Subject: Hand-operated DN40 butterfly valve for water lines

We fit out heating, cooling and supply lines and need a wafer-type butterfly valve with a hand lever, to shut off and balance water. We expect 10,000 a year.

It goes between DN40 PN16 flanges: face to face 33 mm (EN 558 series 20), four M16 bolts on a 110 mm circle. Some older lines have half-inch bolts on 98.4 mm, and the same valve should fit. The water is at 0 to 100 °C and 16 bar, with the usual tests at 24 bar (shell) and 17.6 bar (seat). Expect condensation, and rain on roofs.

Lagging reaches 100 mm from the pipe's axis and must pass under the operating gear. Nothing may stand more than 220 mm above the axis, or hang below the pipe flanges' edge, 75 mm under it. The lever may reach 210 mm from its turning axis. Keep the valve under 3 kg.

One gloved hand must release, turn and set it, with at most 120 N on the lever and 30 N from the fingers. It must hold any setting against the flow, in steps of 15 degrees or finer. Fitters lean on levers, so 200 N at the end mustn't break anything. We lock valves with padlocks of 6 mm shackle. The disc's position must be readable, even with the lever off.

Some valves will be motorised later: please provide an ISO 5211 F07 mounting with an 11 mm square. Our fitters replace worn seals with ordinary hand tools.

The works cost should stay below 20 euros. You would build it in your own iron foundry and machine shop. Tools must pay for themselves within two years, and assembly is by hand at a bench.

Regards,
Purchasing, pipework division

---

**What the water and the hand do to it**

The disc will be a little over 42 mm across. Shut at 16 bar it takes π/4 × 42.3² × 1.6 = 2.2 kN, and 2.5 kN in the seat test. I estimate 15 N m to move it out of its rubber seat, to be measured on the first valves. The lever's end is the other load: 200 N at 186 mm is 37 N m.

**One rubber part for disc, flanges and stems**

A seat bonded into the body would hold well, but a worn one would scrap the body. The fitters need a loose liner. It is a U-section ring of EPDM, which suits hot water, wrapped round a band 50 mm in bore and 22 mm wide. Its lips lie in recesses of 68 mm in both faces and stand 1 mm proud, so they are also the gaskets.

The liner's bore is 41.2 mm and the disc 42.3 mm, which squeezes the rubber by 0.55 mm all round. The disc's hubs press 0.9 mm into two flats, and the liner's holes grip the stems. Water touches only liner and disc.

**Centring on two bolt circles**

A plain 82 mm ring could slip more than 5 mm between M16 bolts, and the gasket face is only 9 mm wide. Tapped lugs would centre it, but they suit one bolt circle and add iron. I choose four ears with radial slots, 19 mm wide and 24 mm long. M16 bolts on 110 mm hold the body within about 2 mm, and half-inch bolts on 98.4 mm also pass.

**Two short stems instead of one shaft**

A single shaft pinned to the disc needs holes drilled through wetted parts. Instead, two stems of tempered 420 stainless enter the disc from above and below, each with a 9.9 × 8.9 mm tang in an oblong socket. The tang fits only in line with the disc, so a groove in the upper stem's end shows the disc's position with the lever off.

The stems are 13.93 mm in diameter. In the seat test each takes about 1.24 kN. With that load at the middle of the upper socket, 14 mm from the bush, bending in the O-ring's groove, 11.2 mm across, is about 1240 × 14 / 138 = 126 MPa. The narrowest section in torsion is the retaining pin's groove, 9.2 mm across: 16 × 15,000 / (π × 9.2³) = 98 MPa.

A bronze bush sits on each side of the liner, and a third at the top of the neck steadies the stem under the lever. Each holds an O-ring. A 4 mm pin across the neck keeps the upper stem in, and a screw plug the lower one. To change the liner, a fitter drives out the pin and pulls the upper stem, then unscrews the plug and draws the lower stem with an M6 screw.

**Getting above the lagging**

The top flange's face is 136 mm above the pipe's axis. Its bolts end at 111 mm, clear of the lagging. The flange is F07, and the stem's 11 mm square stands 29 mm over it.

**Holding a setting with one hand**

A worm gearbox would hold any angle, but not at this price. A clamping screw would need 15 N m / 0.04 m / 0.15 = 2.5 kN of grip, and a second action by the hand. I choose a notched plate on the flange and a sprung trigger under the lever. Nine notches give steps of 11.25 degrees.

The trigger's nose lies about 4.7 mm deep in a notch. Squeezing turns the trigger 18 degrees, which swings the nose outward and down, over 2 mm clear of the rim. A post above the nose sits in a slotted wall of the lever, so side load doesn't twist the trigger on its pivot.

The spring has 1.3 mm wire and 11 coils at 7.7 mm mean diameter, so its rate is 70,000 × 1.3⁴ / (8 × 7.7³ × 11) = 5 N/mm. It gives 30 N at rest and about 61 N squeezed. That is 24 N at a finger 53 mm from the pivot, and less further out.

A padlock through the trigger's eye meets the lever's edge and blocks the squeeze. Rubber gives no firm end to the stroke, so a lug under the lever meets a rib of the plate at shut and at open. A hard push there adds no torque to stem or disc.

**How long the lever must be**

With 120 N, 15 N m needs 125 mm to the middle of the hand. The lever ends at 186 mm, which puts the hand at about 150 mm and the effort at 100 N.

**Materials and tools for 20 euros**

The body is grey iron from our own foundry, parted through the ears' middle plane. It has 2 degrees of draft, about 2 mm of stock on machined faces, and epoxy powder outside the fits. The disc is ductile iron with nickel plating; cast stainless would resist water as well but cost more.

Lever, trigger and notch plate are die-cast aluminium, powder coated. Iron would need no dies, but would add mass and machining to thin, detailed shapes. All three are drawn for two-part dies without slides: the lever is open below, the trigger above, and cross holes are drilled. The liner's mould needs two side cores for the stem holes. Stems and bushes are turned, and the nameplate is blanked.

**Bought parts**

O-rings, plug and sealing ring, spring pins, rivets, bolts, washers and nuts are standard sizes. The fasteners are stainless because of condensation and rain; the M8 nuts get anti-seize paste.

**Order at the bench**

1. Press in the bushes, each against its shoulder.
2. Fold in the liner and push in the disc, greased with silicone.
3. Fit the lower stem and its plug, then the upper stem and its pin.
4. Bolt on the notch plate. Hexagonal pockets hold the bolt heads, so one spanner is enough.
5. Join spring, trigger and lever with the pivot pin, set the lever on the square and tighten its clamp bolt.
6. Test, then rivet on the nameplate.

**Check against the brief**

- Pipe fit: met. 33 mm over the body; the slots reach from 42 to 66 mm from the axis, and the bolts of both circles need 42.9 to 63 mm.
- Pressure: to be tested. At 24 bar the ring's section through the stem bore, without the neck's help, sees 2.4 × 68 × 35 / (2 × 176) = 16 MPa. The disc's web sees about 70 MPa in the seat test.
- Water temperature: met, EPDM serves to about 120 °C. Weather: coatings and stainless steel are chosen for it, but bare iron in the fits needs a corrosion test.
- Room: met. 198 mm above the axis, 66 mm below, lever 186 mm, lagging clear by 11 mm.
- Mass: met, about 2.5 kg.
- Hand effort: 100 N, to be tested with the real seat torque. Finger effort: met by calculation, 24 N, once the hand takes the flow's load off the nose.
- Steps: met, 11.25 degrees. The nose has about 1 mm of play in a notch, so the lever rocks by about a degree.
- 200 N at the lever's end: to be tested. Latched, it puts 0.86 kN on one tooth and about 150 MPa at its root, close to the alloy's yield of some 160 MPa. The sloping notch floor braces the tooth, but I don't count on it. If it yields, seven notches at 15 degrees would leave thicker teeth. The stop ribs need the same test. With the trigger squeezed and the disc jammed, 37 N m brings the stem's pin groove to 242 MPa. Steel tempered to a yield of 500 MPa bears 0.58 × 500 = 290 MPa in shear, so the drawing must ask for it. A downward lean bends the stem, which is still to be worked out.
- Padlock: to be tested. With a 6 mm shackle the trigger can still turn about 4 degrees, and I estimate that the nose stays 4 mm deep.
- Position and motor drive: met. The lever fits the square in four ways; the groove shows the right one.
- Seal change with hand tools: met, with hammer, punch, 8 mm hexagon key and M6 screw.
- Works cost and tool payback: not costed, and due before any tool is ordered. Iron body, plated disc and slide-free dies serve them.

One more weak spot: stem play is 0.07 mm nominally, but can reach 0.12 mm if stem, bush and seat are all at their loose limits. One such valve must go through the seat test; if it leaks, the stems need a closer fit.

design.py (build123d, millimetres) builds the pieces and their assembly, and ends with product, the parts list, where each made piece names the folder of its shop programs. Its other words: bodies: what moves as one, the first standing still; joins: how the copies of a body hold; joints: a tree, each at 0 in the pose drawn; after: joints that move first; holds_by: the pair that keeps a setting, or hand, or load; stops: copies that meet at the end of a range; springs: their two ends; order: each copy with the way it comes from, and how far; show: about six seconds of the product at work; stands: false if it is held, hung or bolted down; mounted: what a wall, door or bench holds; part_of: the larger machine; yearly: how many are made in a year; spec: the ratings, loads, sizes and flows of such a product; tolerances: datums, sizes and fits that matter, by piece.

FILE: design.py
"""Wafer butterfly valve, DN40 PN16, with a notched locking lever."""
from math import cos, radians, sin, sqrt, tan

from build123d import *


# Body: origin where the pipe's axis (y) crosses the stem's (z)
FACE_TO_FACE = 33  # EN 558 series 20, DN40
RING_D, RIB_D, RIB_BLEND = 82, 90, 12
FOOT, TOP = 66, 136  # from the pipe's axis down to the bottom boss, and up to the top flange
WEB_T = 11
EAR_AT, EAR_R, EAR_SLOPE = 56.5, 16, 55
SLOT_AT, SLOT_TRAVEL, SLOT_W, SLOT_R = 54, 5, 19, 1.5  # M16 bolts of EN 1092 PN16 flanges on a 110 circle
NECK_W, NECK_T, NECK_R = 27, 26, 7
FOOT_W, FOOT_T, FOOT_R = 29, 28, 11
PAD_Y, PAD_W, PAD_FROM, PAD_TOP = 14.5, 26, 42, 106  # low enough for the rivets' heads to clear a pipe flange
LUG_X, LUG_Z, LUG_R, LUG_T = 13, 114, 9, 9
FLANGE_D, FLANGE_T = 90, 12
BOLT_CIRCLE, BOLT_HOLE = 70, 9  # ISO 5211 F07
RECESS_D, RECESS_DEPTH = 55, 3  # ISO 5211 F07 spigot recess
COLLAR_D = 50  # left as cast under the flange
BAND_D, BAND_W, BAND_CHAMFER = 50, 22, 1  # the band that the liner wraps
STEM_BORE, NECK_BORE = 14.5, 16.5  # clear of the stems, and of the middle bush on its way down
BUSH_SEAT, TOP_SEAT, SHOULDER_Z = 16, 18, 27  # each bush is pressed in from outside, against a shoulder
PLUG_D, PLUG_PITCH, PLUG_L, PLUG_HEAD_D, PLUG_HEAD = 18, 1.5, 12, 23, 4  # DIN 908 screw plug
GASKET_D, GASKET_BORE, GASKET_T = 22, 18.2, 1.5  # its DIN 7603 sealing ring
PLUG_SEAT_D, PLUG_SEAT, PLUG_THREAD = 23.5, PLUG_HEAD + GASKET_T, PLUG_HEAD + PLUG_L + 3 * PLUG_PITCH
PIN_D, PIN_X, PIN_Z = 4, 7, 110  # ISO 8752 spring pin; its slit faces away from the stem
STOCK, DRAFT = 2, 2  # machining stock, and draft in degrees
CAST_R, EDGE_R, LUG_BLEND = 3, 2.5, 2

# Liner and disc
LINER_D, LINER_MOUTH = 68, 50  # the liner is drawn as moulded, before disc, stems and pipe flanges squeeze it
LINER_BORE, LINER_LAND, LINER_HOLE = 41.2, 8, 13.2  # smaller than disc and stems
BEADS, BEAD_FOOT, BEAD_TOP = 3, 0.3, 1  # how far they stand proud of the body
DISC_D, DISC_T = 42.3, 5  # DN40
RIM_R = 1.5  # the polished edges that slide into the rubber
HUB_D, HUB_END = 19, 19
HUB_SQUEEZE = 0.9  # of the liner's flats
UPPER_HUB_Z, LOWER_HUB_Z, HUB_BLEND = -2, -5.5, 1.5
SOCKET_L, SOCKET_W = 10, 9  # oblong, so that a stem enters only in line with the disc
UPPER_SOCKET, LOWER_SOCKET = 13, 8  # depths
PILOT_D, CHIP_ROOM, SOCKET_MOUTH = 9.2, 2, 11.5

# Stems and bushes: each stem's z counts outward from the pipe's axis
STEM_D, PLAY = 14, 0.07
SQUARE, SQUARE_FROM, SQUARE_TO = 11, -2.5, 29  # ISO 5211 square for F07, and its heights from the top flange's face
MARK_W, MARK_DEPTH = 2, 1  # a groove in the stem's end that lies along the disc
TANG_D, TANG_PLAY, TANG_CHAMFER, CONE_L = 12.6, 0.1, 2, 1.5  # the tang passes the liner freely, and a cone opens the rubber
END_PLAY, STEM_CHAMFER = 0.3, 1.5
PULLER_D, PULLER_PITCH = 6, 1  # an M6 screw draws the lower stem out
PULLER_MOUTH, PULLER_THREAD, PULLER_DRILLED = 6.6, 12, 14.5
BUSH_L, BUSH_PRESS = 16, 0.04
BUSH_LIMITS = [-0.01, 0.02]  # on its outside: the press fit alone holds a bush in its H7 seat and seals its back
BUSH_BORE = STEM_D + 0.03  # closes to size when pressed in
LEAD_L, LEAD_DEPTH = 1.5, 0.45  # lead-ins: outside at one end for the seat, inside at the other for the O-rings
ORING_D, ORING_CORD, GROOVE_W = 11.2, 1.8, 2.5  # ISO 3601 O-ring
SEAL_Z, WEATHER_Z = 36, 128  # an O-ring in each bush: two back up the liner, the top one keeps rain out of the neck
PIN_GROOVE_D, PIN_GROOVE_W = 2 * PIN_X - PIN_D - 0.8, PIN_D + 0.4

# Nameplate
TAG_W, TAG_H, TAG_T, TAG_R, TAG_Z = 25, 61, 0.5, 2, 74
RIVET_D, RIVET_L, RIVET_PITCH, TAG_HOLE = 2, 4, 55, 2.2  # ISO 8746 drive rivets, drawn without their grooves

# Notch plate: origin on the stem's axis, in the top flange's face
PLATE_D, PLATE_T = 92, 8
POSITIONS, STROKE = 9, 90  # both ends counted
STEP = STROKE / (POSITIONS - 1)
OPENING = 2 * STEP
NOTCH_W, NOTCH_FLOOR, NOTCH_MOUTH = 5.2, 41, 0.8  # the lever hides the notches
RAMP = [(NOTCH_FLOOR + 0.1, 5, 1), (44.5, 1, 1)]  # the floor slopes along the nose's swing and braces the teeth
TICK_W, TICK_DEPTH = 1, 0.5
TRAY_D, TRAY_HUB_D, PLATE_HOLE, SPIGOT_H = 79, 28, 22, 2
TRAY_SHIFT = 1.5  # away from the notches
HEAD_AF, HEAD_SEAT, HEAD_HOLE = 14.2, 5, 8.5  # pockets for ISO 4017 M8 heads
STOP_AT, STOP_L, STOP_W, STOP_Z = 32, 11, 7, 4.5  # the lever's stop lug
BRACE_L = 26  # the pad that braces it
OVERTRAVEL = 0.3  # degrees from an end notch to its stop: within the nose's play, so that it always drops in
WALL, POCKET_DRAFT = 3, 5

# Lever: the same origin, the grip along +x
COVER_Z, COVER_TOP, COVER_R = 8.5, 15.5, 4
LEVER_W, LEVER_L = 26, 186
BOSS_BACK, BOSS_TOP, BOSS_LEAN, BOSS_R = 16, 33, 4, 8
RISE_FROM, RISE_TO, GRIP_TOP, GRIP_R, GRIP_LEAN = 10, 96, 62, 8, 4
BELLY_FROM, BELLY_ANGLE, BELLY_R, GRIP_Z = 41, 25, 110, 44.5
BADGE_FROM, BADGE_TO, BADGE_W, BADGE_H = 53, 68, 10, 0.8
SOCKET_BLOCK = 16  # round the stem's square
CORED_SQUARE, SQUARE_PILOT = SQUARE - 0.5, SQUARE + 0.2  # before broaching
CLAMP_D, CLAMP_L, CLAMP_Z = 6, 12, 25.5
PIVOT = (82, 37.5)
LOCK_HOLE, LOCK_D = (116, 48), 8
GUIDE_X, STOP_RIB_X = 63, 150  # ribs in the lever's channel
FORK_X, FORK_T = 50.5, 4.5  # a slotted cross wall in it

# Trigger and its spring: the lever's origin
TRIGGER_W, TRIGGER_WALL, TRIGGER_R = 13.4, 2.5, 2
FORK_PLAY, GUIDE_PLAY = 0.4, 0.7  # on each side, before coating
TRIGGER_SWING = 18
PIVOT_HOLE = 4.5  # clears the ISO 8750 coiled pin at its largest free size, 4.4
NOSE_W, NOSE_HEEL, NOSE_ROOT = 4.2, 6, (1.5, 17)  # the tooth that lies in a notch: width, and heights at its heel and root
HORN = (39, 12.5)  # its tip, over the plate: it sinks into the notch while a padlock's slack is taken up
POST_L, POST_W, POST_TOP = 6, 10.5, 19  # passes the nose's load into the lever's fork
EYE, EYE_D, EYE_R, EYE_T = (117, 36.5), 7, 7.5, 4
TRIGGER_FLAT = 25  # height of the level part of its underside
# Corners of the trigger's outline: x, z, radius
TRIGGER_UNDER = [(47.2, 0.5, 3), (63, 0, 4), (79.5, TRIGGER_FLAT, 4), (126, TRIGGER_FLAT, 14), (139, 14.5, 9), (152, 18.5, 14), (166, 8.5, 14), (173.5, 6.5, 3)]
TRIGGER_FRONT, TRIGGER_CHEEK, TRIGGER_NECK, TRIGGER_TIP = (46.8, 11, 3), (57.5, 27, 5), (125, 32.5, 10), (179, 18, 3)
TRIGGER_BACK = [TRIGGER_TIP, TRIGGER_NECK, (113, 32.5, 3), (107, 39.5, 4), (79, 46, 10), TRIGGER_CHEEK, (55, 12, 3), TRIGGER_FRONT]
SPRING_X, SPRING_D, SPRING_WIRE, SPRING_COILS, SPRING_FREE = 101, 9, 1.3, 11, 37.5
PEG_D, PEG_H = 5.6, 3
SPRING_FOOT = TRIGGER_FLAT + TRIGGER_WALL
SPRING_L = GRIP_TOP - WALL - SPRING_FOOT

# Standard parts
PLATE_BOLT = (8, 30, 13, 5.3)  # ISO 4017 M8 x 30: thread, length, across flats, head
CLAMP_BOLT = (CLAMP_D, CLAMP_L, 10, 4)  # ISO 4017 M6 x 12
WASHER_D, WASHER_BORE, WASHER_T = 14.8, 8.1, 2  # DIN 127 B8, pressed flat
PIN_BORE, PIVOT_L, SLIT = 2.4, 24, 0.5  # spring pins, at the size that they have in their holes

FACE = FACE_TO_FACE / 2
UNDERSIDE = TOP - FLANGE_T
LEAN = tan(radians(DRAFT))
RIM = PLATE_D / 2
TANG_Z = HUB_END + END_PLAY
UPPER_STEM_Z = (HUB_END - UPPER_SOCKET + END_PLAY, TOP + SQUARE_TO)
LOWER_STEM_Z = (HUB_END - LOWER_SOCKET + END_PLAY, FOOT - PLUG_HEAD - PLUG_L - END_PLAY)
TOP_BUSH_Z = TOP - RECESS_DEPTH - BUSH_L
FLANGE_HOLES = list(PolarLocations(BOLT_CIRCLE / 2, 4, 45))
PLATE_BOLTS = FLANGE_HOLES[1::2]
RIVETS = list(GridLocations(0, RIVET_PITCH, 1, 2))
ON_FOOT = (Align.CENTER, Align.CENTER, Align.MIN)


def outline(corners):
    """A face from corners (u, v) or (u, v, radius)."""
    with BuildSketch() as sketch:
        Polygon(*[c[:2] for c in corners], align=None)
        for u, v, radius in (c for c in corners if len(c) == 3):
            fillet(sketch.vertices().sort_by_distance((u, v, 0))[0], radius)
    face = sketch.face()
    return face if face.normal_at().Z > 0 else -face


def both_sides(corners):
    """The corners and their mirror images across u = 0."""
    return corners + [(-c[0], *c[1:]) for c in reversed(corners) if c[0]]


def gable(low, high, half):
    """Corners (y, z) of a slab that is drafted both ways from the parting at y = 0."""
    return both_sides([(0, low - half * LEAN), (half, low), (half, high), (0, high + half * LEAN)])


def side_edges(part):
    """The edges of the flat faces that look along y."""
    return [edge for face in part.faces().filter_by(Plane.XZ) for edge in face.edges()]


def make_web():
    """The flat web of the four ears, and the rib round the ring between them."""
    centre, slope = EAR_AT / sqrt(2), radians(EAR_SLOPE)
    edge, corner = centre + EAR_R, centre + EAR_R / tan(slope / 2)
    with BuildPart() as web:
        with BuildSketch(Plane.XZ) as plan:
            add(outline(both_sides([(corner, -edge, EAR_R), (corner - edge / tan(slope), 0), (corner, edge, EAR_R)])))
            Circle(RIB_D / 2)
            fillet(plan.vertices().filter_by(lambda v: 1 < abs(v.Y) < centre - EAR_R), RIB_BLEND)
        extrude(amount=WEB_T / 2, taper=DRAFT, both=True)
        fillet(side_edges(web), EDGE_R)
    return web.part


def make_lug():
    """The round lug on the neck's side."""
    with BuildPart() as lug:
        with BuildSketch(Plane.XZ), Locations((LUG_X, LUG_Z)):
            Circle(LUG_R)
        extrude(amount=LUG_T / 2, taper=DRAFT, both=True)
        fillet(side_edges(lug), EDGE_R)
    return lug.part


def make_flange():
    """The top flange, with stock and draft on both faces."""
    with BuildPart() as flange:
        with BuildSketch(Plane.YZ):
            add(outline(gable(UNDERSIDE - STOCK + 0.5, TOP + STOCK - 0.5, FLANGE_D / 2 + 1)))
        extrude(amount=FLANGE_D, both=True)
        Cylinder(FLANGE_D / 2, 2 * TOP, align=ON_FOOT, mode=Mode.INTERSECT)
    return flange.part


def make_body_casting():
    """The body as it leaves the sand, parted at y = 0."""
    face = FACE + STOCK
    with BuildPart() as casting:
        # Neck and bottom boss
        for w, t, radius, length in ((NECK_W / 2, NECK_T / 2, NECK_R, UNDERSIDE), (FOOT_W / 2, FOOT_T / 2, FOOT_R, -2 * FOOT)):
            with BuildSketch():
                add(outline(both_sides([(w - t * LEAN, -t, radius), (w, 0), (w - t * LEAN, t, radius)])))
            extrude(amount=length)
        with BuildSketch(Plane.YZ):
            add(outline(gable(-FOOT - STOCK, TOP, face)))
        extrude(amount=NECK_W, both=True, mode=Mode.INTERSECT)
        # Ring and ears
        with BuildSketch():
            add(outline([(0, -face), (RING_D / 2, -face), (RING_D / 2 + face * LEAN, 0), (RING_D / 2, face), (0, face)]))
        revolve(axis=Axis.Y)
        fillet(casting.edges(Select.NEW), CAST_R)
        add(make_web())
        fillet(casting.edges(Select.NEW), EDGE_R)
        # Pad for the nameplate
        with BuildSketch(Plane.XZ.offset(NECK_T / 2 - NECK_R)), Locations((0, (BAND_D / 2 + PAD_TOP) / 2)):
            RectangleRounded(PAD_W, PAD_TOP - BAND_D / 2, TAG_R)
        extrude(amount=PAD_Y + STOCK - NECK_T / 2 + NECK_R, taper=DRAFT)
        # Top flange and lug
        add(make_flange())
        fillet(casting.edges(Select.NEW), LUG_BLEND)
        add(make_lug())
        fillet(casting.edges(Select.NEW).sort_by(Axis.X), LUG_BLEND)
        # Slots in the ears
        with BuildSketch(Plane.XZ), PolarLocations(SLOT_AT, 4, 45):
            SlotCenterToCenter(SLOT_TRAVEL, SLOT_W)
        extrude(amount=face, taper=-DRAFT, both=True, mode=Mode.SUBTRACT)
        fillet(casting.edges(Select.NEW).filter_by(lambda e: min(abs(v.Y) for v in e.vertices()) > WEB_T / 3), SLOT_R)
        # Rough bore
        with BuildSketch(Plane.XZ):
            Circle(BAND_D / 2 - STOCK - 0.5)
        extrude(amount=face + 1, taper=-DRAFT, both=True, mode=Mode.SUBTRACT)
    return casting.part


def make_body():
    band, corner = BAND_W / 2, BAND_CHAMFER
    with BuildPart() as body:
        add(make_body_casting())
        # Both faces, the recesses for the liner's lips, and the band between them
        with BuildSketch():
            half = [(BAND_D / 2, band - corner), (BAND_D / 2 + corner, band), (LINER_D / 2, band), (LINER_D / 2, FACE), (RIB_D / 2, FACE), (RIB_D / 2, 2 * FACE), (0, 2 * FACE)]
            add(outline([(r, -y) for r, y in reversed(half)] + half))
        revolve(axis=Axis.Y, mode=Mode.SUBTRACT)
        # Seat of the nameplate
        with BuildSketch(Plane.XZ.offset(PAD_Y)), Locations((0, PAD_TOP / 2)):
            Rectangle(2 * PAD_W, PAD_TOP + 1)
            with Locations((0, -PAD_TOP / 2)):
                Circle(PAD_FROM, mode=Mode.SUBTRACT)
        extrude(amount=2 * STOCK, mode=Mode.SUBTRACT)
        # Top flange and bottom boss
        split(bisect_by=Plane.XY.offset(TOP), keep=Keep.BOTTOM)
        split(bisect_by=Plane.XY.offset(-FOOT), keep=Keep.TOP)
        with BuildSketch(Plane.XY.offset(UNDERSIDE)):
            Circle(FLANGE_D)
            Circle(COLLAR_D / 2, mode=Mode.SUBTRACT)
        extrude(amount=-2 * STOCK, mode=Mode.SUBTRACT)
        with Locations((0, 0, TOP)):
            Hole(RECESS_D / 2, RECESS_DEPTH)
            with Locations(FLANGE_HOLES):
                Hole(BOLT_HOLE / 2, FLANGE_T + 1)
        # Stem bore, stepped down toward the liner from both ends
        with Locations((0, 0, TOP)):
            Hole(TOP_SEAT / 2, TOP - TOP_BUSH_Z)
            Hole(NECK_BORE / 2, TOP - SHOULDER_Z - BUSH_L)
            Hole(BUSH_SEAT / 2, TOP - SHOULDER_Z)
            Hole(STEM_BORE / 2)
        with Locations((0, 0, -FOOT)):
            Hole(PLUG_SEAT_D / 2, PLUG_SEAT)
            Hole(PLUG_D / 2, PLUG_THREAD)
            Hole((PLUG_D - PLUG_PITCH) / 2, FOOT - SHOULDER_Z - BUSH_L)
            Hole(BUSH_SEAT / 2, FOOT - SHOULDER_Z)
        # Holes for the retaining pin and the rivets
        with Locations(Plane.XZ.offset(PAD_Y)):
            with Locations((PIN_X, PIN_Z)):
                Hole(PIN_D / 2)
            with Locations((0, TAG_Z)), Locations(RIVETS):
                Hole(RIVET_D / 2, RIVET_L)
    return body.part


def make_liner():
    band, corner, lip, mouth = BAND_W / 2, BAND_CHAMFER, LINER_D / 2, LINER_MOUTH / 2
    foot, pitch = FACE + BEAD_FOOT, (lip - mouth) / BEADS
    with BuildPart() as liner:
        # Flats on which the disc's hubs seal
        flat = HUB_END - HUB_SQUEEZE
        with Locations(Plane.XY.offset(flat), Plane.YX.offset(flat)):
            Cone(HUB_D / 2, HUB_D / 2 + mouth - flat, mouth - flat, align=ON_FOOT)
        Cylinder(mouth - 0.2, FACE_TO_FACE, rotation=(90, 0, 0), mode=Mode.INTERSECT)
        # Ring, with beads on both faces
        with BuildSketch(Plane.ZY):
            with BuildLine():
                Polyline((mouth, foot), (LINER_BORE / 2, LINER_LAND / 2), (LINER_BORE / 2, 0), (BAND_D / 2, 0),
                         (BAND_D / 2, band - corner), (BAND_D / 2 + corner, band), (lip, band), (lip, foot))
                for r in (mouth + k * pitch for k in range(BEADS)):
                    ThreePointArc((r, foot), (r + pitch / 2, FACE + BEAD_TOP), (r + pitch, foot))
            make_face()
            mirror(about=Plane.XZ)
        revolve(axis=Axis.Y)
        # Holes for the stems
        Cylinder(LINER_HOLE / 2, LINER_D, mode=Mode.SUBTRACT)
    return liner.part


def make_disc_casting():
    """The disc as it leaves the sand, parted at y = 0."""
    r, end = HUB_D / 2, DISC_D / 2 + 2 * STOCK
    with BuildPart() as casting:
        with BuildSketch(Plane.XZ):
            add(outline([(0, UPPER_HUB_Z), (r, UPPER_HUB_Z, r / 2), (r, end, 2), (0, end)]))
            add(outline([(0, LOWER_HUB_Z), (r, LOWER_HUB_Z, r - 1), (r, -end, 2), (0, -end)]))
        revolve(axis=Axis.Z)
        with Locations(Plane.XZ):
            Cylinder(2 * end, DISC_T)
        fillet(casting.edges(Select.NEW), HUB_BLEND)
        Sphere(DISC_D / 2 + STOCK - 0.5, rotation=(90, 0, 0), mode=Mode.INTERSECT)
    return casting.part


def make_disc():
    with BuildPart() as disc:
        add(make_disc_casting())
        Sphere(DISC_D / 2, rotation=(90, 0, 0), mode=Mode.INTERSECT)
        fillet(disc.edges(Select.NEW).filter_by(lambda e: abs(e.center().Y) > 1), RIM_R)
        Box(2 * DISC_D, 2 * DISC_D, 2 * HUB_END, mode=Mode.INTERSECT)
        # Sockets for both stems
        for end, depth in ((Plane.XY, UPPER_SOCKET), (Plane.XY.rotated((180, 0, 0)), LOWER_SOCKET)):
            with Locations(end.offset(HUB_END)):
                CounterSinkHole(PILOT_D / 2, SOCKET_MOUTH / 2, depth + CHIP_ROOM, 90)
                Box(SOCKET_L, SOCKET_W, 2 * depth, mode=Mode.SUBTRACT)
    return disc.part


def make_stem(tip, end, *grooves):
    """A ground stem with a tang for the disc, and grooves (z, root diameter, width)."""
    r, tang = (STEM_D - PLAY) / 2, TANG_D / 2
    with BuildPart() as stem:
        with BuildSketch(Plane.XZ):
            add(outline([(0, tip), (tang - TANG_CHAMFER, tip), (tang, tip + TANG_CHAMFER), (tang, TANG_Z), (r, TANG_Z + CONE_L),
                         (r, end - STEM_CHAMFER), (r - STEM_CHAMFER, end), (0, end)]))
            for z, root, width in grooves:
                with Locations((root / 2, z)):
                    Rectangle(STEM_D, width, align=(Align.MIN, Align.CENTER), mode=Mode.SUBTRACT)
        revolve(axis=Axis.Z)
        with BuildSketch():
            Circle(STEM_D)
            Rectangle(SOCKET_L - TANG_PLAY, SOCKET_W - TANG_PLAY, mode=Mode.SUBTRACT)
        extrude(amount=TANG_Z, mode=Mode.SUBTRACT)
    return stem.part


def make_upper_stem():
    with BuildPart() as stem:
        add(make_stem(*UPPER_STEM_Z, (SEAL_Z, ORING_D, GROOVE_W), (PIN_Z, PIN_GROOVE_D, PIN_GROOVE_W), (WEATHER_Z, ORING_D, GROOVE_W)))
        with BuildSketch(Plane.XY.offset(TOP + SQUARE_FROM)):
            Circle(STEM_D)
            Rectangle(SQUARE - PLAY, SQUARE - PLAY, mode=Mode.SUBTRACT)
        extrude(amount=SQUARE_TO - SQUARE_FROM, mode=Mode.SUBTRACT)
        with Locations((0, 0, UPPER_STEM_Z[1])):
            Box(STEM_D, MARK_W, 2 * MARK_DEPTH, mode=Mode.SUBTRACT)
    return stem.part


def make_lower_stem():
    with BuildPart() as stem:
        add(make_stem(*LOWER_STEM_Z, (SEAL_Z, ORING_D, GROOVE_W)))
        with Locations((0, 0, LOWER_STEM_Z[1])):
            CounterSinkHole(PULLER_D / 2, PULLER_MOUTH / 2, PULLER_THREAD, 90)
            Hole((PULLER_D - PULLER_PITCH) / 2, PULLER_DRILLED)
    return stem.part


def make_bush(seat=BUSH_SEAT):
    """The end at z = 0 goes in first."""
    inner, outer = BUSH_BORE / 2, (seat + BUSH_PRESS) / 2
    with BuildPart() as bush:
        with BuildSketch(Plane.XZ):
            add(outline([(inner, 0), (outer - LEAD_DEPTH, 0), (outer, LEAD_L), (outer, BUSH_L), (inner + LEAD_DEPTH, BUSH_L), (inner, BUSH_L - LEAD_L)]))
        revolve(axis=Axis.Z)
    return bush.part


def make_top_bush():
    return make_bush(TOP_SEAT)


def make_nameplate():
    with BuildPart() as tag:
        with BuildSketch():
            RectangleRounded(TAG_W, TAG_H, TAG_R)
            with Locations(RIVETS):
                Circle(TAG_HOLE / 2, mode=Mode.SUBTRACT)
        extrude(amount=TAG_T)
    return tag.part


def make_tray():
    """The pockets in the notch plate's top; two of the ribs between them stop the lever's lug."""
    lean = PLATE_T * tan(radians(POCKET_DRAFT))
    with BuildPart() as tray:
        with Locations((0, 0, WALL)), PolarLocations(TRAY_SHIFT, 1, 180 + STROKE / 2):
            Cone(TRAY_D / 2 - lean, TRAY_D / 2, PLATE_T, align=ON_FOOT)
        with BuildSketch():
            with PolarLocations((STOP_W + WALL) / 2, 2, 0, 90, endpoint=True):
                Rectangle(WALL + 2 * lean, PLATE_D)
        extrude(amount=2 * PLATE_T, taper=POCKET_DRAFT, mode=Mode.SUBTRACT)
        for places, r in (([Pos()], TRAY_HUB_D / 2), (PLATE_BOLTS, HEAD_AF / 2 + WALL)):
            with Locations(places):
                Cone(r + lean, r - lean, 2 * PLATE_T, align=ON_FOOT, mode=Mode.SUBTRACT)
        fillet(tray.edges().filter_by(lambda e: min(v.Z for v in e.vertices()) < PLATE_T), 1)
    return tray.part


def floor_at(z):
    """The radius of a notch's drafted floor at a height."""
    return NOTCH_FLOOR + (PLATE_T - z) * LEAN

def make_wedge(side, width):
    """A side outline, so wide at the plate's upper edge; it narrows inward and downward by the draft."""
    with BuildPart() as wedge:
        with BuildSketch(Plane.XZ):
            add(outline(side))
        extrude(amount=width, both=True)
        for way in (1, -1):
            split(bisect_by=Plane((RIM, way * width / 2, PLATE_T), z_dir=(-LEAN, way, -LEAN)), keep=Keep.BOTTOM)
    return wedge.part


def flank_edges(part):
    """The edges between the drafted faces that look along y and the others."""
    flanks = [e for f in part.faces() if abs(f.normal_at().Y) > 0.9 for e in f.edges()]
    return [e for e in flanks if flanks.count(e) == 1]


def make_notch():
    """The room that the trigger's nose lies in."""
    top, out = PLATE_T + 2, RIM + 2
    with BuildPart() as notch:
        add(make_wedge([(floor_at(top), top), *RAMP, (RAMP[1][0] + 0.1, -2), (out, -2), (out, top)], NOTCH_W))
        fillet(flank_edges(notch), 0.5)
    return notch.part


def make_bolt_core():
    """A bolt's hole in the plate, narrowest under the head."""
    with BuildPart() as core:
        Cone(HEAD_HOLE / 2 + HEAD_SEAT * tan(radians(POCKET_DRAFT)), HEAD_HOLE / 2, HEAD_SEAT, align=ON_FOOT)
    return core.part


def make_notch_plate_casting():
    """The notch plate as it leaves the die, parted at its underside."""
    with BuildPart() as plate:
        Cone(RIM, RIM - PLATE_T * LEAN, PLATE_T, align=ON_FOOT, rotation=(0, 0, -STROKE / 2))
        with PolarLocations(0, POSITIONS, 0, STROKE, endpoint=True):
            add(make_notch(), mode=Mode.SUBTRACT)
        chamfer(plate.edges(Select.NEW).filter_by(lambda e: e.bounding_box().size.Z > PLATE_T - 1), NOTCH_MOUTH)
        # Scale, opposite the notches
        with BuildSketch(Plane.XY.offset(1)), PolarLocations(RIM - PLATE_T * LEAN - TICK_DEPTH, POSITIONS, 180, STROKE, endpoint=True):
            add(tick())
        extrude(amount=PLATE_T, mode=Mode.SUBTRACT)
        # Pockets, and seats that keep the bolts' heads from turning
        add(make_tray(), mode=Mode.SUBTRACT)
        with BuildSketch(Plane.XY.offset(PLATE_T + 1)), Locations(PLATE_BOLTS):
            RegularPolygon(HEAD_AF / 2, 6, major_radius=False, rotation=30)
        extrude(amount=HEAD_SEAT - PLATE_T - 1, taper=POCKET_DRAFT, mode=Mode.SUBTRACT)
        # Spigot ring for the F07 recess
        r = RECESS_D / 2 - 0.3
        with BuildSketch(Plane.XZ):
            add(outline([(r, 1), (r - 0.3, -SPIGOT_H, 0.5), (r - WALL, -SPIGOT_H, 0.5), (r - WALL - 0.3, 1)]))
        revolve(axis=Axis.Z)
        fillet(plate.edges(Select.NEW), 0.5)
        # Cored holes
        spread = PLATE_T * tan(radians(POCKET_DRAFT))
        Cone(PLATE_HOLE / 2 - 0.4 - spread, PLATE_HOLE / 2 - 0.4, PLATE_T, align=ON_FOOT, mode=Mode.SUBTRACT)
        with Locations(PLATE_BOLTS):
            add(make_bolt_core(), mode=Mode.SUBTRACT)
    return plate.part


def make_notch_plate():
    with BuildPart() as plate:
        add(make_notch_plate_casting())
        Hole(PLATE_HOLE / 2)
    return plate.part


def tick():
    """The section of a scale mark, from its root outward."""
    return outline([(0, -TICK_W / 4), (4 * TICK_DEPTH, -TICK_W), (4 * TICK_DEPTH, TICK_W), (0, TICK_W / 4)])


def lever_half(z):
    """Half the lever's width at a height; it narrows upward by the draft."""
    return LEVER_W / 2 - (z - COVER_Z) * LEAN


def trigger_half(z):
    """Half the trigger's width at a height; it widens upward by the draft."""
    return TRIGGER_W / 2 + z * LEAN


def post_half(z):
    """Half the width of the trigger's post at a height."""
    return POST_W / 2 - z * LEAN


def swung(point):
    """Where a point (x, z) of the trigger lies when it is squeezed."""
    x, z, turn = point[0] - PIVOT[0], point[1] - PIVOT[1], radians(TRIGGER_SWING)
    return PIVOT[0] + x * cos(turn) - z * sin(turn), PIVOT[1] + x * sin(turn) + z * cos(turn)


def make_arm(rows, bottom, wall=0):
    """A loft through round-backed sections (x, top, corner radius), less a wall."""
    with BuildPart() as arm:
        for x, top, radius in rows:
            with BuildSketch(Plane.YZ.offset(x)):
                add(outline(both_sides([(lever_half(bottom) - wall, bottom), (lever_half(top) - wall, top, radius)])))
        loft(ruled=True)
    return arm.part


def belly():
    """All that lies under the lever's lower edge, seen from the side."""
    knee, far = BELLY_FROM + (GRIP_Z - COVER_Z) / tan(radians(BELLY_ANGLE)), 2 * LEVER_L
    return outline([(-far, -far), (far, -far), (far, GRIP_Z), (knee, GRIP_Z, BELLY_R), (BELLY_FROM, COVER_Z), (-far, COVER_Z)])


def make_channel():
    """The hollow under the lever's arm, with its ribs and the spring's peg."""
    roof, end = GRIP_TOP - WALL, LEVER_L - WALL
    (x0, z0), (x1, z1) = swung(TRIGGER_NECK), swung(TRIGGER_TIP)
    stop = z0 + (z1 - z0) * (STOP_RIB_X + WALL / 2 - x0) / (x1 - x0)
    with BuildPart() as channel:
        add(make_arm([(-BOSS_BACK, BOSS_TOP - 3 * WALL, WALL), (RISE_FROM, BOSS_TOP - WALL, WALL), (RISE_TO, roof, WALL), (end + WALL, roof, WALL)], 0, WALL))
        with BuildSketch(Plane.XZ):
            back, tip = BOSS_LEAN / (BOSS_TOP - COVER_Z), GRIP_LEAN / (GRIP_TOP - GRIP_Z)
            add(outline([(WALL - BOSS_BACK, COVER_Z), (end + tip * (GRIP_Z - COVER_Z), COVER_Z), (end - GRIP_LEAN, GRIP_TOP), (WALL - BOSS_BACK + back * (GRIP_TOP - COVER_Z), GRIP_TOP)]))
        extrude(amount=LEVER_W, both=True, mode=Mode.INTERSECT)
        fillet(channel.faces().sort_by(Axis.X)[-1].edges().sort_by(Axis.Z)[1:], 1)
        # Cross walls: the socket's block, the fork for the trigger's post, and the trigger's stop
        for x, thickness, low in ((0, SOCKET_BLOCK, COVER_TOP - WALL), (FORK_X, FORK_T, COVER_Z + 1), (STOP_RIB_X, WALL, stop)):
            with BuildSketch(Plane.XY.offset(low)), Locations((x, 0)):
                Rectangle(thickness, 2 * LEVER_W)
            extrude(amount=GRIP_TOP - low, taper=-DRAFT, mode=Mode.SUBTRACT)
            fillet(channel.edges(Select.NEW), 0.8)
        with BuildSketch(Plane.YZ.offset(FORK_X)):
            add(outline(both_sides([(post_half(COVER_Z) + FORK_PLAY, COVER_Z), (post_half(POST_TOP + 2) + FORK_PLAY, POST_TOP + 2, 2.5)])))
        extrude(amount=FORK_T, both=True)
        # Cheeks that lead the post into the fork
        gap = trigger_half(TRIGGER_CHEEK[1]) + GUIDE_PLAY + (TRIGGER_CHEEK[1] - COVER_Z) * LEAN
        with BuildSketch(Plane.XY.offset(COVER_Z)), Locations((GUIDE_X, gap + WALL), (GUIDE_X, -gap - WALL)):
            RectangleRounded(2 * WALL, 2 * WALL, 1)
        extrude(amount=GRIP_TOP, taper=-DRAFT, mode=Mode.SUBTRACT)
        with Locations((SPRING_X, 0, roof - PEG_H)):
            Cone(PEG_D / 2 - 0.3, PEG_D / 2 + 0.3, 2 * PEG_H, align=ON_FOOT, mode=Mode.SUBTRACT)
    return channel.part


def make_lever_casting():
    """The lever as it leaves the die, parted along its lower edge."""
    slope = (GRIP_TOP - BOSS_TOP) / (RISE_TO - RISE_FROM)
    with BuildPart() as lever:
        # Boss, arm and grip
        for z, back in ((COVER_Z, -BOSS_BACK), (BOSS_TOP, BOSS_LEAN - BOSS_BACK)):
            with BuildSketch(Plane.XY.offset(z)):
                w = lever_half(z)
                add(outline([(back, -w, BOSS_R), (RISE_FROM, -w), (RISE_FROM, w), (back, w, BOSS_R)]))
        loft()
        fillet(lever.faces().sort_by(Axis.Z)[-1].edges().sort_by(Axis.X)[:-1], EDGE_R)
        add(make_arm([(RISE_FROM, BOSS_TOP, EDGE_R), (RISE_TO, GRIP_TOP, GRIP_R), (LEVER_L + WALL, GRIP_TOP, GRIP_R)], COVER_Z))
        split(bisect_by=Plane((LEVER_L, 0, GRIP_Z), z_dir=(GRIP_TOP - GRIP_Z, 0, GRIP_LEAN)), keep=Keep.BOTTOM)
        fillet(lever.faces().sort_by(Axis.X)[-1].edges().sort_by(Axis.Z)[1:], 1.5)
        # Cover over the notch plate, with the mark that reads against its scale
        with BuildSketch(Plane.XZ):
            add(outline([(0, COVER_Z), (RIM, COVER_Z), (RIM - (COVER_TOP - COVER_Z) * LEAN, COVER_TOP, COVER_R), (0, COVER_TOP)]))
        revolve(axis=Axis.Z)
        fillet(lever.edges(Select.NEW).filter_by_position(Axis.Z, COVER_Z + 1, BOSS_TOP), 1.5)
        with BuildSketch(Plane.XY.offset(COVER_Z + 1)), PolarLocations(RIM - PLATE_T * LEAN - TICK_DEPTH, 1, 180):
            add(tick())
        extrude(amount=PLATE_T, mode=Mode.SUBTRACT)
        # Raised field on the arm's back
        middle = (BADGE_FROM + BADGE_TO) / 2
        with BuildSketch(Plane((middle, 0, BOSS_TOP + (middle - RISE_FROM) * slope - 1), x_dir=(1, 0, slope), z_dir=(-slope, 0, 1))):
            RectangleRounded(BADGE_TO - BADGE_FROM + 2, BADGE_W + 2, CAST_R)
        extrude(amount=BADGE_H + 1, taper=30)
        with BuildSketch(Plane.XZ):
            add(belly())
        extrude(amount=PLATE_D, both=True, mode=Mode.SUBTRACT)
        # Hollow underside, and the cored socket that stands on the stem's shoulder
        ceiling = COVER_TOP - WALL
        with BuildSketch(Plane.XZ):
            add(outline([(0, 0), (RIM - WALL + 1, 0), (RIM - WALL, ceiling, 1.5), (0, ceiling)]))
        revolve(axis=Axis.Z, mode=Mode.SUBTRACT)
        add(make_channel(), mode=Mode.SUBTRACT)
        with BuildSketch(Plane.XY.offset(ceiling)):
            RectangleRounded(SOCKET_BLOCK, SOCKET_BLOCK, WALL)
        extrude(amount=SQUARE_FROM - ceiling, taper=DRAFT)
        with BuildSketch(Plane.XY.offset(SQUARE_FROM)):
            RectangleRounded(CORED_SQUARE, CORED_SQUARE, 1)
        extrude(amount=BOSS_TOP - SQUARE_FROM, taper=DRAFT, mode=Mode.SUBTRACT)
        # Stop lug on its pad
        with BuildSketch(Plane.XY.offset(COVER_Z + 1)), Locations((-STOP_AT, 0)):
            SlotOverall(BRACE_L, STOP_L + 4, rotation=90)
        extrude(amount=ceiling - COVER_Z, taper=-POCKET_DRAFT)
        fillet(lever.edges(Select.NEW), 1)
        play = (STOP_AT + STOP_L / 2 - 1) * tan(radians(OVERTRAVEL))
        with BuildSketch(Plane.XY.offset(STOP_Z)), Locations((-STOP_AT, 0)):
            RectangleRounded(STOP_L, STOP_W - 2 * play - 2 * (PLATE_T - STOP_Z) * tan(radians(POCKET_DRAFT)), 1)
        extrude(amount=ceiling - STOP_Z, taper=-POCKET_DRAFT)
        fillet(lever.edges(Select.NEW), 0.8)
    return lever.part


def make_lever():
    with BuildPart() as lever:
        add(make_lever_casting())
        with BuildSketch(Plane.XY.offset(SQUARE_FROM)):
            Rectangle(SQUARE, SQUARE)
            Circle(SQUARE_PILOT / 2)
        extrude(amount=BOSS_TOP - SQUARE_FROM, mode=Mode.SUBTRACT)
        with BuildSketch(Plane.XZ), Locations((0, CLAMP_Z)):
            Circle(CLAMP_D / 2)
        extrude(amount=LEVER_W, mode=Mode.SUBTRACT)
        for at, d in ((PIVOT, PIN_D), (LOCK_HOLE, LOCK_D)):
            with Locations(Plane.XZ), Locations(at):
                Hole(d / 2)
    return lever.part


def make_trigger_shape(side, wall=0):
    """A side outline, as wide as the trigger less its walls."""
    with BuildPart() as shape:
        with BuildSketch(Plane.XZ):
            add(side)
        extrude(amount=LEVER_W, both=True)
        with BuildSketch(Plane.YZ):
            add(outline(both_sides([(trigger_half(z) - wall, z) for z in (-1, 2 * GRIP_TOP)])))
        extrude(amount=2 * LEVER_L, mode=Mode.INTERSECT)
        fillet(flank_edges(shape), TRIGGER_R / (2 if wall else 1))
    return shape.part


def make_trough():
    """The hollow in the trigger's back."""
    ends = [(b[0] + (b[0] - a[0]) * (GRIP_TOP - b[1]) / (b[1] - a[1]), GRIP_TOP, WALL + 1) for a, b in ((TRIGGER_UNDER[-1], TRIGGER_TIP), (TRIGGER_UNDER[0], TRIGGER_FRONT))]
    return make_trigger_shape(offset(outline([(x, z, max(r, WALL + 1)) for x, z, r in TRIGGER_UNDER] + ends), -TRIGGER_WALL, mode=Mode.PRIVATE), TRIGGER_WALL)


def make_eye():
    """The blade that takes a padlock, standing in the trough."""
    low, top = SPRING_FOOT - 1, EYE[1] + EYE_R
    lean = (top - low) * LEAN
    with BuildPart() as eye:
        with BuildSketch(Plane.XZ), Locations((EYE[0], 0)):
            add(outline(both_sides([(EYE_R + lean, low), (EYE_R, top, EYE_R - 0.5)])))
        extrude(amount=EYE_T, both=True)
        with BuildSketch(Plane.YZ):
            add(outline(both_sides([(EYE_T / 2, low), (EYE_T / 2 - lean, top + 1)])))
        extrude(amount=LEVER_L, mode=Mode.INTERSECT)
    return eye.part


def make_nose():
    """The tooth, drafted both ways from a parting that rises to its horn; its heel rests on the notch's floor."""
    (x, z), (foot, top), knee = HORN, NOSE_ROOT, PLATE_T + 1
    half = NOSE_W / 2 + (x - RIM + z - PLATE_T) * LEAN
    with BuildPart() as nose:
        add(make_wedge([(FORK_X, foot), (FLANGE_D / 2, foot, 1), (floor_at(NOSE_HEEL), NOSE_HEEL, 1), (floor_at(knee), knee, 1),
                        (x, z - 0.5, 1), (x + 0.1, z + 2, 1), (FORK_X, top)], NOSE_W))
        for way in (1, -1):
            split(bisect_by=Plane((x, way * half, z), z_dir=(0, way, LEAN)), keep=Keep.BOTTOM)
        fillet(flank_edges(nose), 0.6)
    return nose.part


def make_post():
    """The post at the nose's root."""
    low = NOSE_ROOT[0] + 1
    with BuildPart() as post:
        with BuildSketch(Plane.XY.offset(low)), Locations((FORK_X, 0)):
            RectangleRounded(POST_L, 2 * post_half(low), 1.5)
        extrude(amount=POST_TOP - low, taper=DRAFT)
        fillet(post.faces().sort_by(Axis.Z)[-1].edges(), 0.8)
    return post.part


def make_trigger_casting():
    """The trigger as it leaves the die, parted along its upper edge."""
    with BuildPart() as trigger:
        add(make_trigger_shape(outline(TRIGGER_UNDER + TRIGGER_BACK)))
        add(make_trough(), mode=Mode.SUBTRACT)
        add(make_post())
        add(make_nose())
        fillet(trigger.edges(Select.NEW), 0.5)
        add(make_eye())
        fillet(trigger.edges(Select.NEW), 0.6)
        # Peg for the spring
        with Locations((SPRING_X, 0, SPRING_FOOT - 1)):
            Cone(PEG_D / 2 + 0.1, PEG_D / 2 - 0.3, PEG_H + 1, align=ON_FOOT)
        fillet(trigger.edges(Select.NEW), 0.5)
    return trigger.part


def make_trigger():
    with BuildPart() as trigger:
        add(make_trigger_casting())
        for at, d in ((PIVOT, PIVOT_HOLE), (EYE, EYE_D)):
            with Locations(Plane.XZ), Locations(at):
                Hole(d / 2)
    return trigger.part


def make_tube(outer, inner, length, slit=0):
    """Springs, spring pins, washers and the sealing ring."""
    with BuildPart() as tube:
        with BuildSketch():
            Circle(outer / 2)
            Circle(inner / 2, mode=Mode.SUBTRACT)
            if slit:
                Rectangle(outer, slit, align=(Align.MIN, Align.CENTER), mode=Mode.SUBTRACT)
        extrude(amount=length)
    return tube.part


def make_spring():
    return make_tube(SPRING_D, SPRING_D - 2 * SPRING_WIRE, SPRING_L)


def make_hexagon(flats, height):
    with BuildPart() as hexagon:
        with BuildSketch():
            RegularPolygon(flats / 2, 6, major_radius=False)
        extrude(amount=height)
        r, c = flats / 2, flats / 16
        with BuildSketch(Plane.XZ):
            add(outline([(0, 0), (r, 0), (r + 2 * c, c), (r + 2 * c, height - c), (r, height), (0, height)]))
        revolve(axis=Axis.Z, mode=Mode.INTERSECT)
    return hexagon.part


def make_bolt(d, length, flats, head):
    with BuildPart() as bolt:
        with Locations((0, 0, -length)):
            Cylinder(d / 2, length, align=ON_FOOT)
        chamfer(bolt.edges().sort_by(Axis.Z)[0], 0.6)
        add(make_hexagon(flats, head))
    return bolt.part


def make_nut():
    """ISO 4032 M8."""
    with BuildPart() as nut:
        add(make_hexagon(13, 6.8))
        Hole(4)
    return nut.part


def make_plug():
    """DIN 908, with its hexagon socket."""
    with BuildPart() as plug:
        with Locations((0, 0, -PLUG_L)):
            Cylinder(PLUG_D / 2, PLUG_L, align=ON_FOOT)
        chamfer(plug.edges().sort_by(Axis.Z)[0], 1)
        Cylinder(PLUG_HEAD_D / 2, PLUG_HEAD, align=ON_FOOT)
        with BuildSketch(Plane.XY.offset(PLUG_HEAD)):
            RegularPolygon(4, 6, major_radius=False)
        extrude(amount=-7.5, mode=Mode.SUBTRACT)
    return plug.part


def make_rivet():
    """ISO 8746, round head."""
    with BuildPart() as rivet:
        with BuildSketch(Plane.XZ):
            with BuildLine():
                Polyline((0, 1.3), (0, -RIVET_L), (RIVET_D / 2, -RIVET_L), (RIVET_D / 2, 0), (1.85, 0))
                RadiusArc((1.85, 0), (0, 1.3), -2)
            make_face()
        revolve(axis=Axis.Z)
    return rivet.part


def make_oring():
    with BuildPart() as ring:
        Torus((ORING_D + ORING_CORD) / 2, ORING_CORD / 2)
    return ring.part


AXIS = Pos(0, 0, FOOT)
TURNED = AXIS * Rot(0, 0, OPENING)
DECK = Pos(0, 0, FOOT + TOP)
HANDLE = DECK * Rot(0, 0, OPENING)
FACING, INVERTED = Rot(90, 0, 0), Rot(180, 0, 0)

if __name__ == "__main__":
    bush, oring, rivet, nut = make_bush(), make_oring(), make_rivet(), make_nut()
    bolt, washer = make_bolt(*PLATE_BOLT), make_tube(WASHER_D, WASHER_BORE, WASHER_T, SLIT)
    assembly = Compound(children=[
        AXIS * make_body(),  # Body-1
        *[AXIS * way * Pos(0, 0, SHOULDER_Z) * bush for way in (INVERTED, Pos())],  # Bush
        AXIS * Pos(0, 0, TOP_BUSH_Z) * make_top_bush(),  # Top bush-1
        AXIS * make_liner(),  # Liner-1
        TURNED * make_disc(),  # Disc-1
        TURNED * make_upper_stem(),  # Upper stem-1
        TURNED * INVERTED * make_lower_stem(),  # Lower stem-1
        *[AXIS * Pos(0, 0, z) * oring for z in (-SEAL_Z, SEAL_Z, WEATHER_Z)],  # O-ring
        Pos(0, 0, PLUG_HEAD) * make_tube(GASKET_D, GASKET_BORE, GASKET_T),  # Sealing ring-1
        Pos(0, 0, PLUG_HEAD) * INVERTED * make_plug(),  # Plug-1
        AXIS * Pos(PIN_X, NECK_T / 2, PIN_Z) * FACING * make_tube(PIN_D, PIN_BORE, NECK_T, SLIT),  # Retaining pin-1
        AXIS * Pos(0, -PAD_Y, TAG_Z) * FACING * make_nameplate(),  # Nameplate-1
        *[AXIS * Pos(0, -PAD_Y - TAG_T, TAG_Z) * FACING * at * rivet for at in RIVETS],  # Rivet
        DECK * make_notch_plate(),  # Notch plate-1
        *[DECK * at * Pos(0, 0, HEAD_SEAT) * Rot(0, 0, 30) * bolt for at in PLATE_BOLTS],  # Plate bolt
        *[DECK * at * Pos(0, 0, -FLANGE_T - WASHER_T) * washer for at in PLATE_BOLTS],  # Spring washer
        *[DECK * at * Pos(0, 0, -FLANGE_T - WASHER_T) * INVERTED * nut for at in PLATE_BOLTS],  # Nut
        HANDLE * make_lever(),  # Lever-1
        HANDLE * Pos(0, -(SQUARE - PLAY) / 2 - CLAMP_L, CLAMP_Z) * FACING * make_bolt(*CLAMP_BOLT),  # Clamp bolt-1
        HANDLE * make_trigger(),  # Trigger-1
        HANDLE * Pos(PIVOT[0], PIVOT_L / 2, PIVOT[1]) * FACING * make_tube(PIN_D, PIN_BORE, PIVOT_L),  # Pivot pin-1
        HANDLE * Pos(SPRING_X, 0, SPRING_FOOT) * make_spring(),  # Trigger spring-1
    ])


def on_handle(x, z):
    """A point of the lever's middle plane, as drawn."""
    return list((HANDLE * Pos(x, 0, z)).position)


UP, DOWN, FRONT = [0, 0, 1], [0, 0, -1], [0, -1, 0]
SIDE = [sin(radians(OPENING)), -cos(radians(OPENING)), 0]
SHUT, OPEN = -OPENING, STROKE - OPENING
A2 = {"material": "stainless steel 304", "finish": "stainless steel"}  # A2-70 bolts and nuts, for spray and condensation

product = {
    "name": "Wafer butterfly valve DN40 PN16 with notched locking lever",
    "yearly": 10000,

    "pieces": {
        "Body": {"folder": "body", "material": "cast iron", "finish": "#1c58b4 paint",
                 "threads": [{"male": False, "d": PLUG_D, "pitch": PLUG_PITCH, "from": [0, 0, PLUG_SEAT - FOOT], "to": [0, 0, PLUG_THREAD - FOOT]}]},
        "Bush": {"folder": "bush", "material": "phosphor bronze", "finish": "bronze"},
        "Top bush": {"folder": "top_bush", "material": "phosphor bronze", "finish": "bronze"},
        "Liner": {"folder": "liner", "material": "rubber EPDM", "finish": "black rubber"},
        "Disc": {"folder": "disc", "material": "ductile iron", "finish": "nickel"},
        "Upper stem": {"folder": "upper_stem", "material": "stainless steel 420", "finish": "stainless steel"},
        "Lower stem": {"folder": "lower_stem", "material": "stainless steel 420", "finish": "stainless steel"},
        "Nameplate": {"folder": "nameplate", "material": "aluminium 5052-H32", "finish": "aluminium"},
        "Notch plate": {"folder": "notch_plate", "material": "aluminium A380", "finish": "black paint"},
        "Lever": {"folder": "lever", "material": "aluminium A380", "finish": "black paint"},
        "Trigger": {"folder": "trigger", "material": "aluminium A380", "finish": "black paint"},
        "Trigger spring": {"folder": "trigger_spring", "material": "stainless steel 304", "finish": "stainless steel"},
        "O-ring": {"bought": "ORING 11.2x1.8", "material": "rubber EPDM"},
        "Plug": {"bought": "hexagon socket screw plug DIN 908 M18 x 1.5", "material": "stainless steel 304", "finish": "stainless steel", "grams": 33,
                 "threads": [{"male": True, "d": PLUG_D, "pitch": PLUG_PITCH, "from": [0, 0, 0], "to": [0, 0, -PLUG_L]}]},
        "Sealing ring": {"bought": "sealing ring DIN 7603 A 18 x 22 x 1.5", "material": "copper", "finish": "copper", "grams": 1.6},
        "Retaining pin": {"bought": "spring pin ISO 8752 4 x 26", "material": "stainless spring steel 301", "finish": "stainless steel", "grams": 1.6},
        "Pivot pin": {"bought": "coiled spring pin ISO 8750 4 x 24", "material": "stainless spring steel 301", "finish": "blackened steel", "grams": 1.5},
        "Rivet": {"bought": "round-head grooved drive rivet ISO 8746 2 x 4", "material": "stainless steel 304", "finish": "stainless steel", "grams": 0.2},
        "Plate bolt": {"bought": "ISO4017 M8x30", **A2},
        "Spring washer": {"bought": "spring washer DIN 127 B8", "material": "stainless spring steel 301", "finish": "stainless steel", "grams": 1.6},
        "Nut": {"bought": "ISO4032 M8", **A2},  # fitted with anti-seize paste
        "Clamp bolt": {"bought": "ISO4017 M6x12", **A2},  # bought with a locking patch on its thread
    },
    "tolerances": {
        bush: {"features": [{"at": [(seat + BUSH_PRESS) / 2, 0, BUSH_L / 2], "size": BUSH_LIMITS}, {"at": [BUSH_BORE / 2, 0, BUSH_L / 2], "size": "JS8"}]}
        for bush, seat in (("Bush", BUSH_SEAT), ("Top bush", TOP_SEAT))
    },
    "bodies": {
        "frame": ["Body-1"],
        "rotor": ["Disc-1", "Upper stem-1", "Lower stem-1", "O-ring-1", "O-ring-2", "O-ring-3", "Lever-1", "Clamp bolt-1", "Pivot pin-1", "Trigger spring-1"],
        "trigger": ["Trigger-1"],
    },
    "joins": [
        *[[copy, "Body-1", "press"] for copy in ("Bush-1", "Bush-2", "Top bush-1")],
        *[[f"Rivet-{k}", "Body-1", "press"] for k in (1, 2)],
        ["Retaining pin-1", "Body-1", "press"],
        ["Pivot pin-1", "Lever-1", "press"],
    ],
    "joints": [
        {"name": "valve", "type": "hinge", "on": "frame", "moves": "rotor", "at": [0, 0, FOOT], "axis": UP, "range": [SHUT - OVERTRAVEL, OPEN + OVERTRAVEL],
         "after": {"squeeze": TRIGGER_SWING}, "holds_by": ["Trigger-1", "Notch plate-1"]},
        {"name": "squeeze", "type": "hinge", "on": "rotor", "moves": "trigger", "at": on_handle(*PIVOT), "axis": SIDE, "range": [0, TRIGGER_SWING]},
    ],
    "stops": [
        {"joint": "valve", "at": SHUT - OVERTRAVEL, "between": ["Lever-1", "Notch plate-1"]},
        {"joint": "valve", "at": OPEN + OVERTRAVEL, "between": ["Lever-1", "Notch plate-1"]},
        {"joint": "squeeze", "at": 0, "between": ["Trigger-1", "Notch plate-1"]},
        {"joint": "squeeze", "at": TRIGGER_SWING, "between": ["Trigger-1", "Lever-1"]},
    ],
    "springs": [{"copy": "Trigger spring-1", "from": ["trigger", on_handle(SPRING_X, SPRING_FOOT)], "to": ["rotor", on_handle(SPRING_X, SPRING_FOOT + SPRING_L)]}],
    "order": [
        {"put": ["Body-1"]},
        {"put": ["Bush-1"], "from": DOWN, "travel": 45},
        {"put": ["Bush-2"], "from": UP, "travel": 115},
        {"put": ["Top bush-1"], "from": UP, "travel": 30},
        {"put": ["Liner-1"], "from": FRONT, "travel": 50},  # folded to go in
        {"put": ["Disc-1"], "from": FRONT, "travel": 50},
        {"group": "lower stem", "steps": [{"put": ["Lower stem-1"]}, {"put": ["O-ring-1"], "from": DOWN, "travel": 25}]},
        {"put": ["@lower stem"], "from": DOWN, "travel": 65},
        {"put": ["Sealing ring-1"], "from": DOWN, "travel": 20},
        {"put": ["Plug-1"], "from": DOWN, "travel": 20},
        {"group": "upper stem", "steps": [{"put": ["Upper stem-1"]}, {"put": ["O-ring-2"], "from": DOWN, "travel": 45}, {"put": ["O-ring-3"], "from": UP, "travel": 45}]},
        {"put": ["@upper stem"], "from": UP, "travel": 140},
        {"put": ["Retaining pin-1"], "from": FRONT, "travel": 65},
        {"put": ["Notch plate-1"], "from": UP, "travel": 40},
        {"put": ["Plate bolt-1", "Plate bolt-2"], "from": UP, "travel": 65},
        {"put": ["Spring washer-1", "Spring washer-2"], "from": DOWN, "travel": 20},
        {"put": ["Nut-1", "Nut-2"], "from": DOWN, "travel": 20},
        {"group": "handle", "steps": [
            {"put": ["Lever-1"]},
            {"put": ["Trigger spring-1"], "from": DOWN, "travel": 60},
            {"put": ["Trigger-1"], "from": DOWN, "travel": 50},
            {"put": ["Pivot pin-1"], "from": SIDE, "travel": 40},
        ]},
        {"put": ["@handle"], "from": UP, "travel": 40},  # with the trigger squeezed
        {"put": ["Clamp bolt-1"], "from": SIDE, "travel": 45},
        {"put": ["Nameplate-1"], "from": FRONT, "travel": 40},
        {"put": ["Rivet-1", "Rivet-2"], "from": FRONT, "travel": 40},
    ],
    "show": [
        {"move": {"squeeze": TRIGGER_SWING}, "seconds": 0.5},
        {"move": {"valve": OPEN}, "seconds": 1.4},
        {"move": {"squeeze": 0}, "seconds": 0.5},
        {"move": {"squeeze": TRIGGER_SWING}, "seconds": 0.5},
        {"move": {"valve": SHUT}, "seconds": 1.6},
        {"move": {"squeeze": 0}, "seconds": 0.5},
        {"move": {"squeeze": TRIGGER_SWING}, "seconds": 0.4},
        {"move": {"valve": 0}, "seconds": 0.5},
        {"move": {"squeeze": 0}, "seconds": 0.4},
    ],
    "stands": False,
    "mounted": ["Body-1"],
    "part_of": "water pipeline",
    "spec": {
        "grams": 2500,
        "mates": [["Body-1", "PCD 70"], ["Body-1", "PCD 110"]],
        "loads": [{"joint": "valve", "newton_metres": 15}, {"joint": "valve", "newtons": 200}, {"in": "Body-1", "bar": 16}],  # seat torque, a hand's full force, PN16
        "flows": [{"of": "water", "bar": 16, "in": [15, -13, FOOT], "out": [15, 13, FOOT], "open": {"valve": OPEN}, "shut": {"valve": SHUT}, "bore": 10}],  # bore: the way on each side of the hubs
    },
}
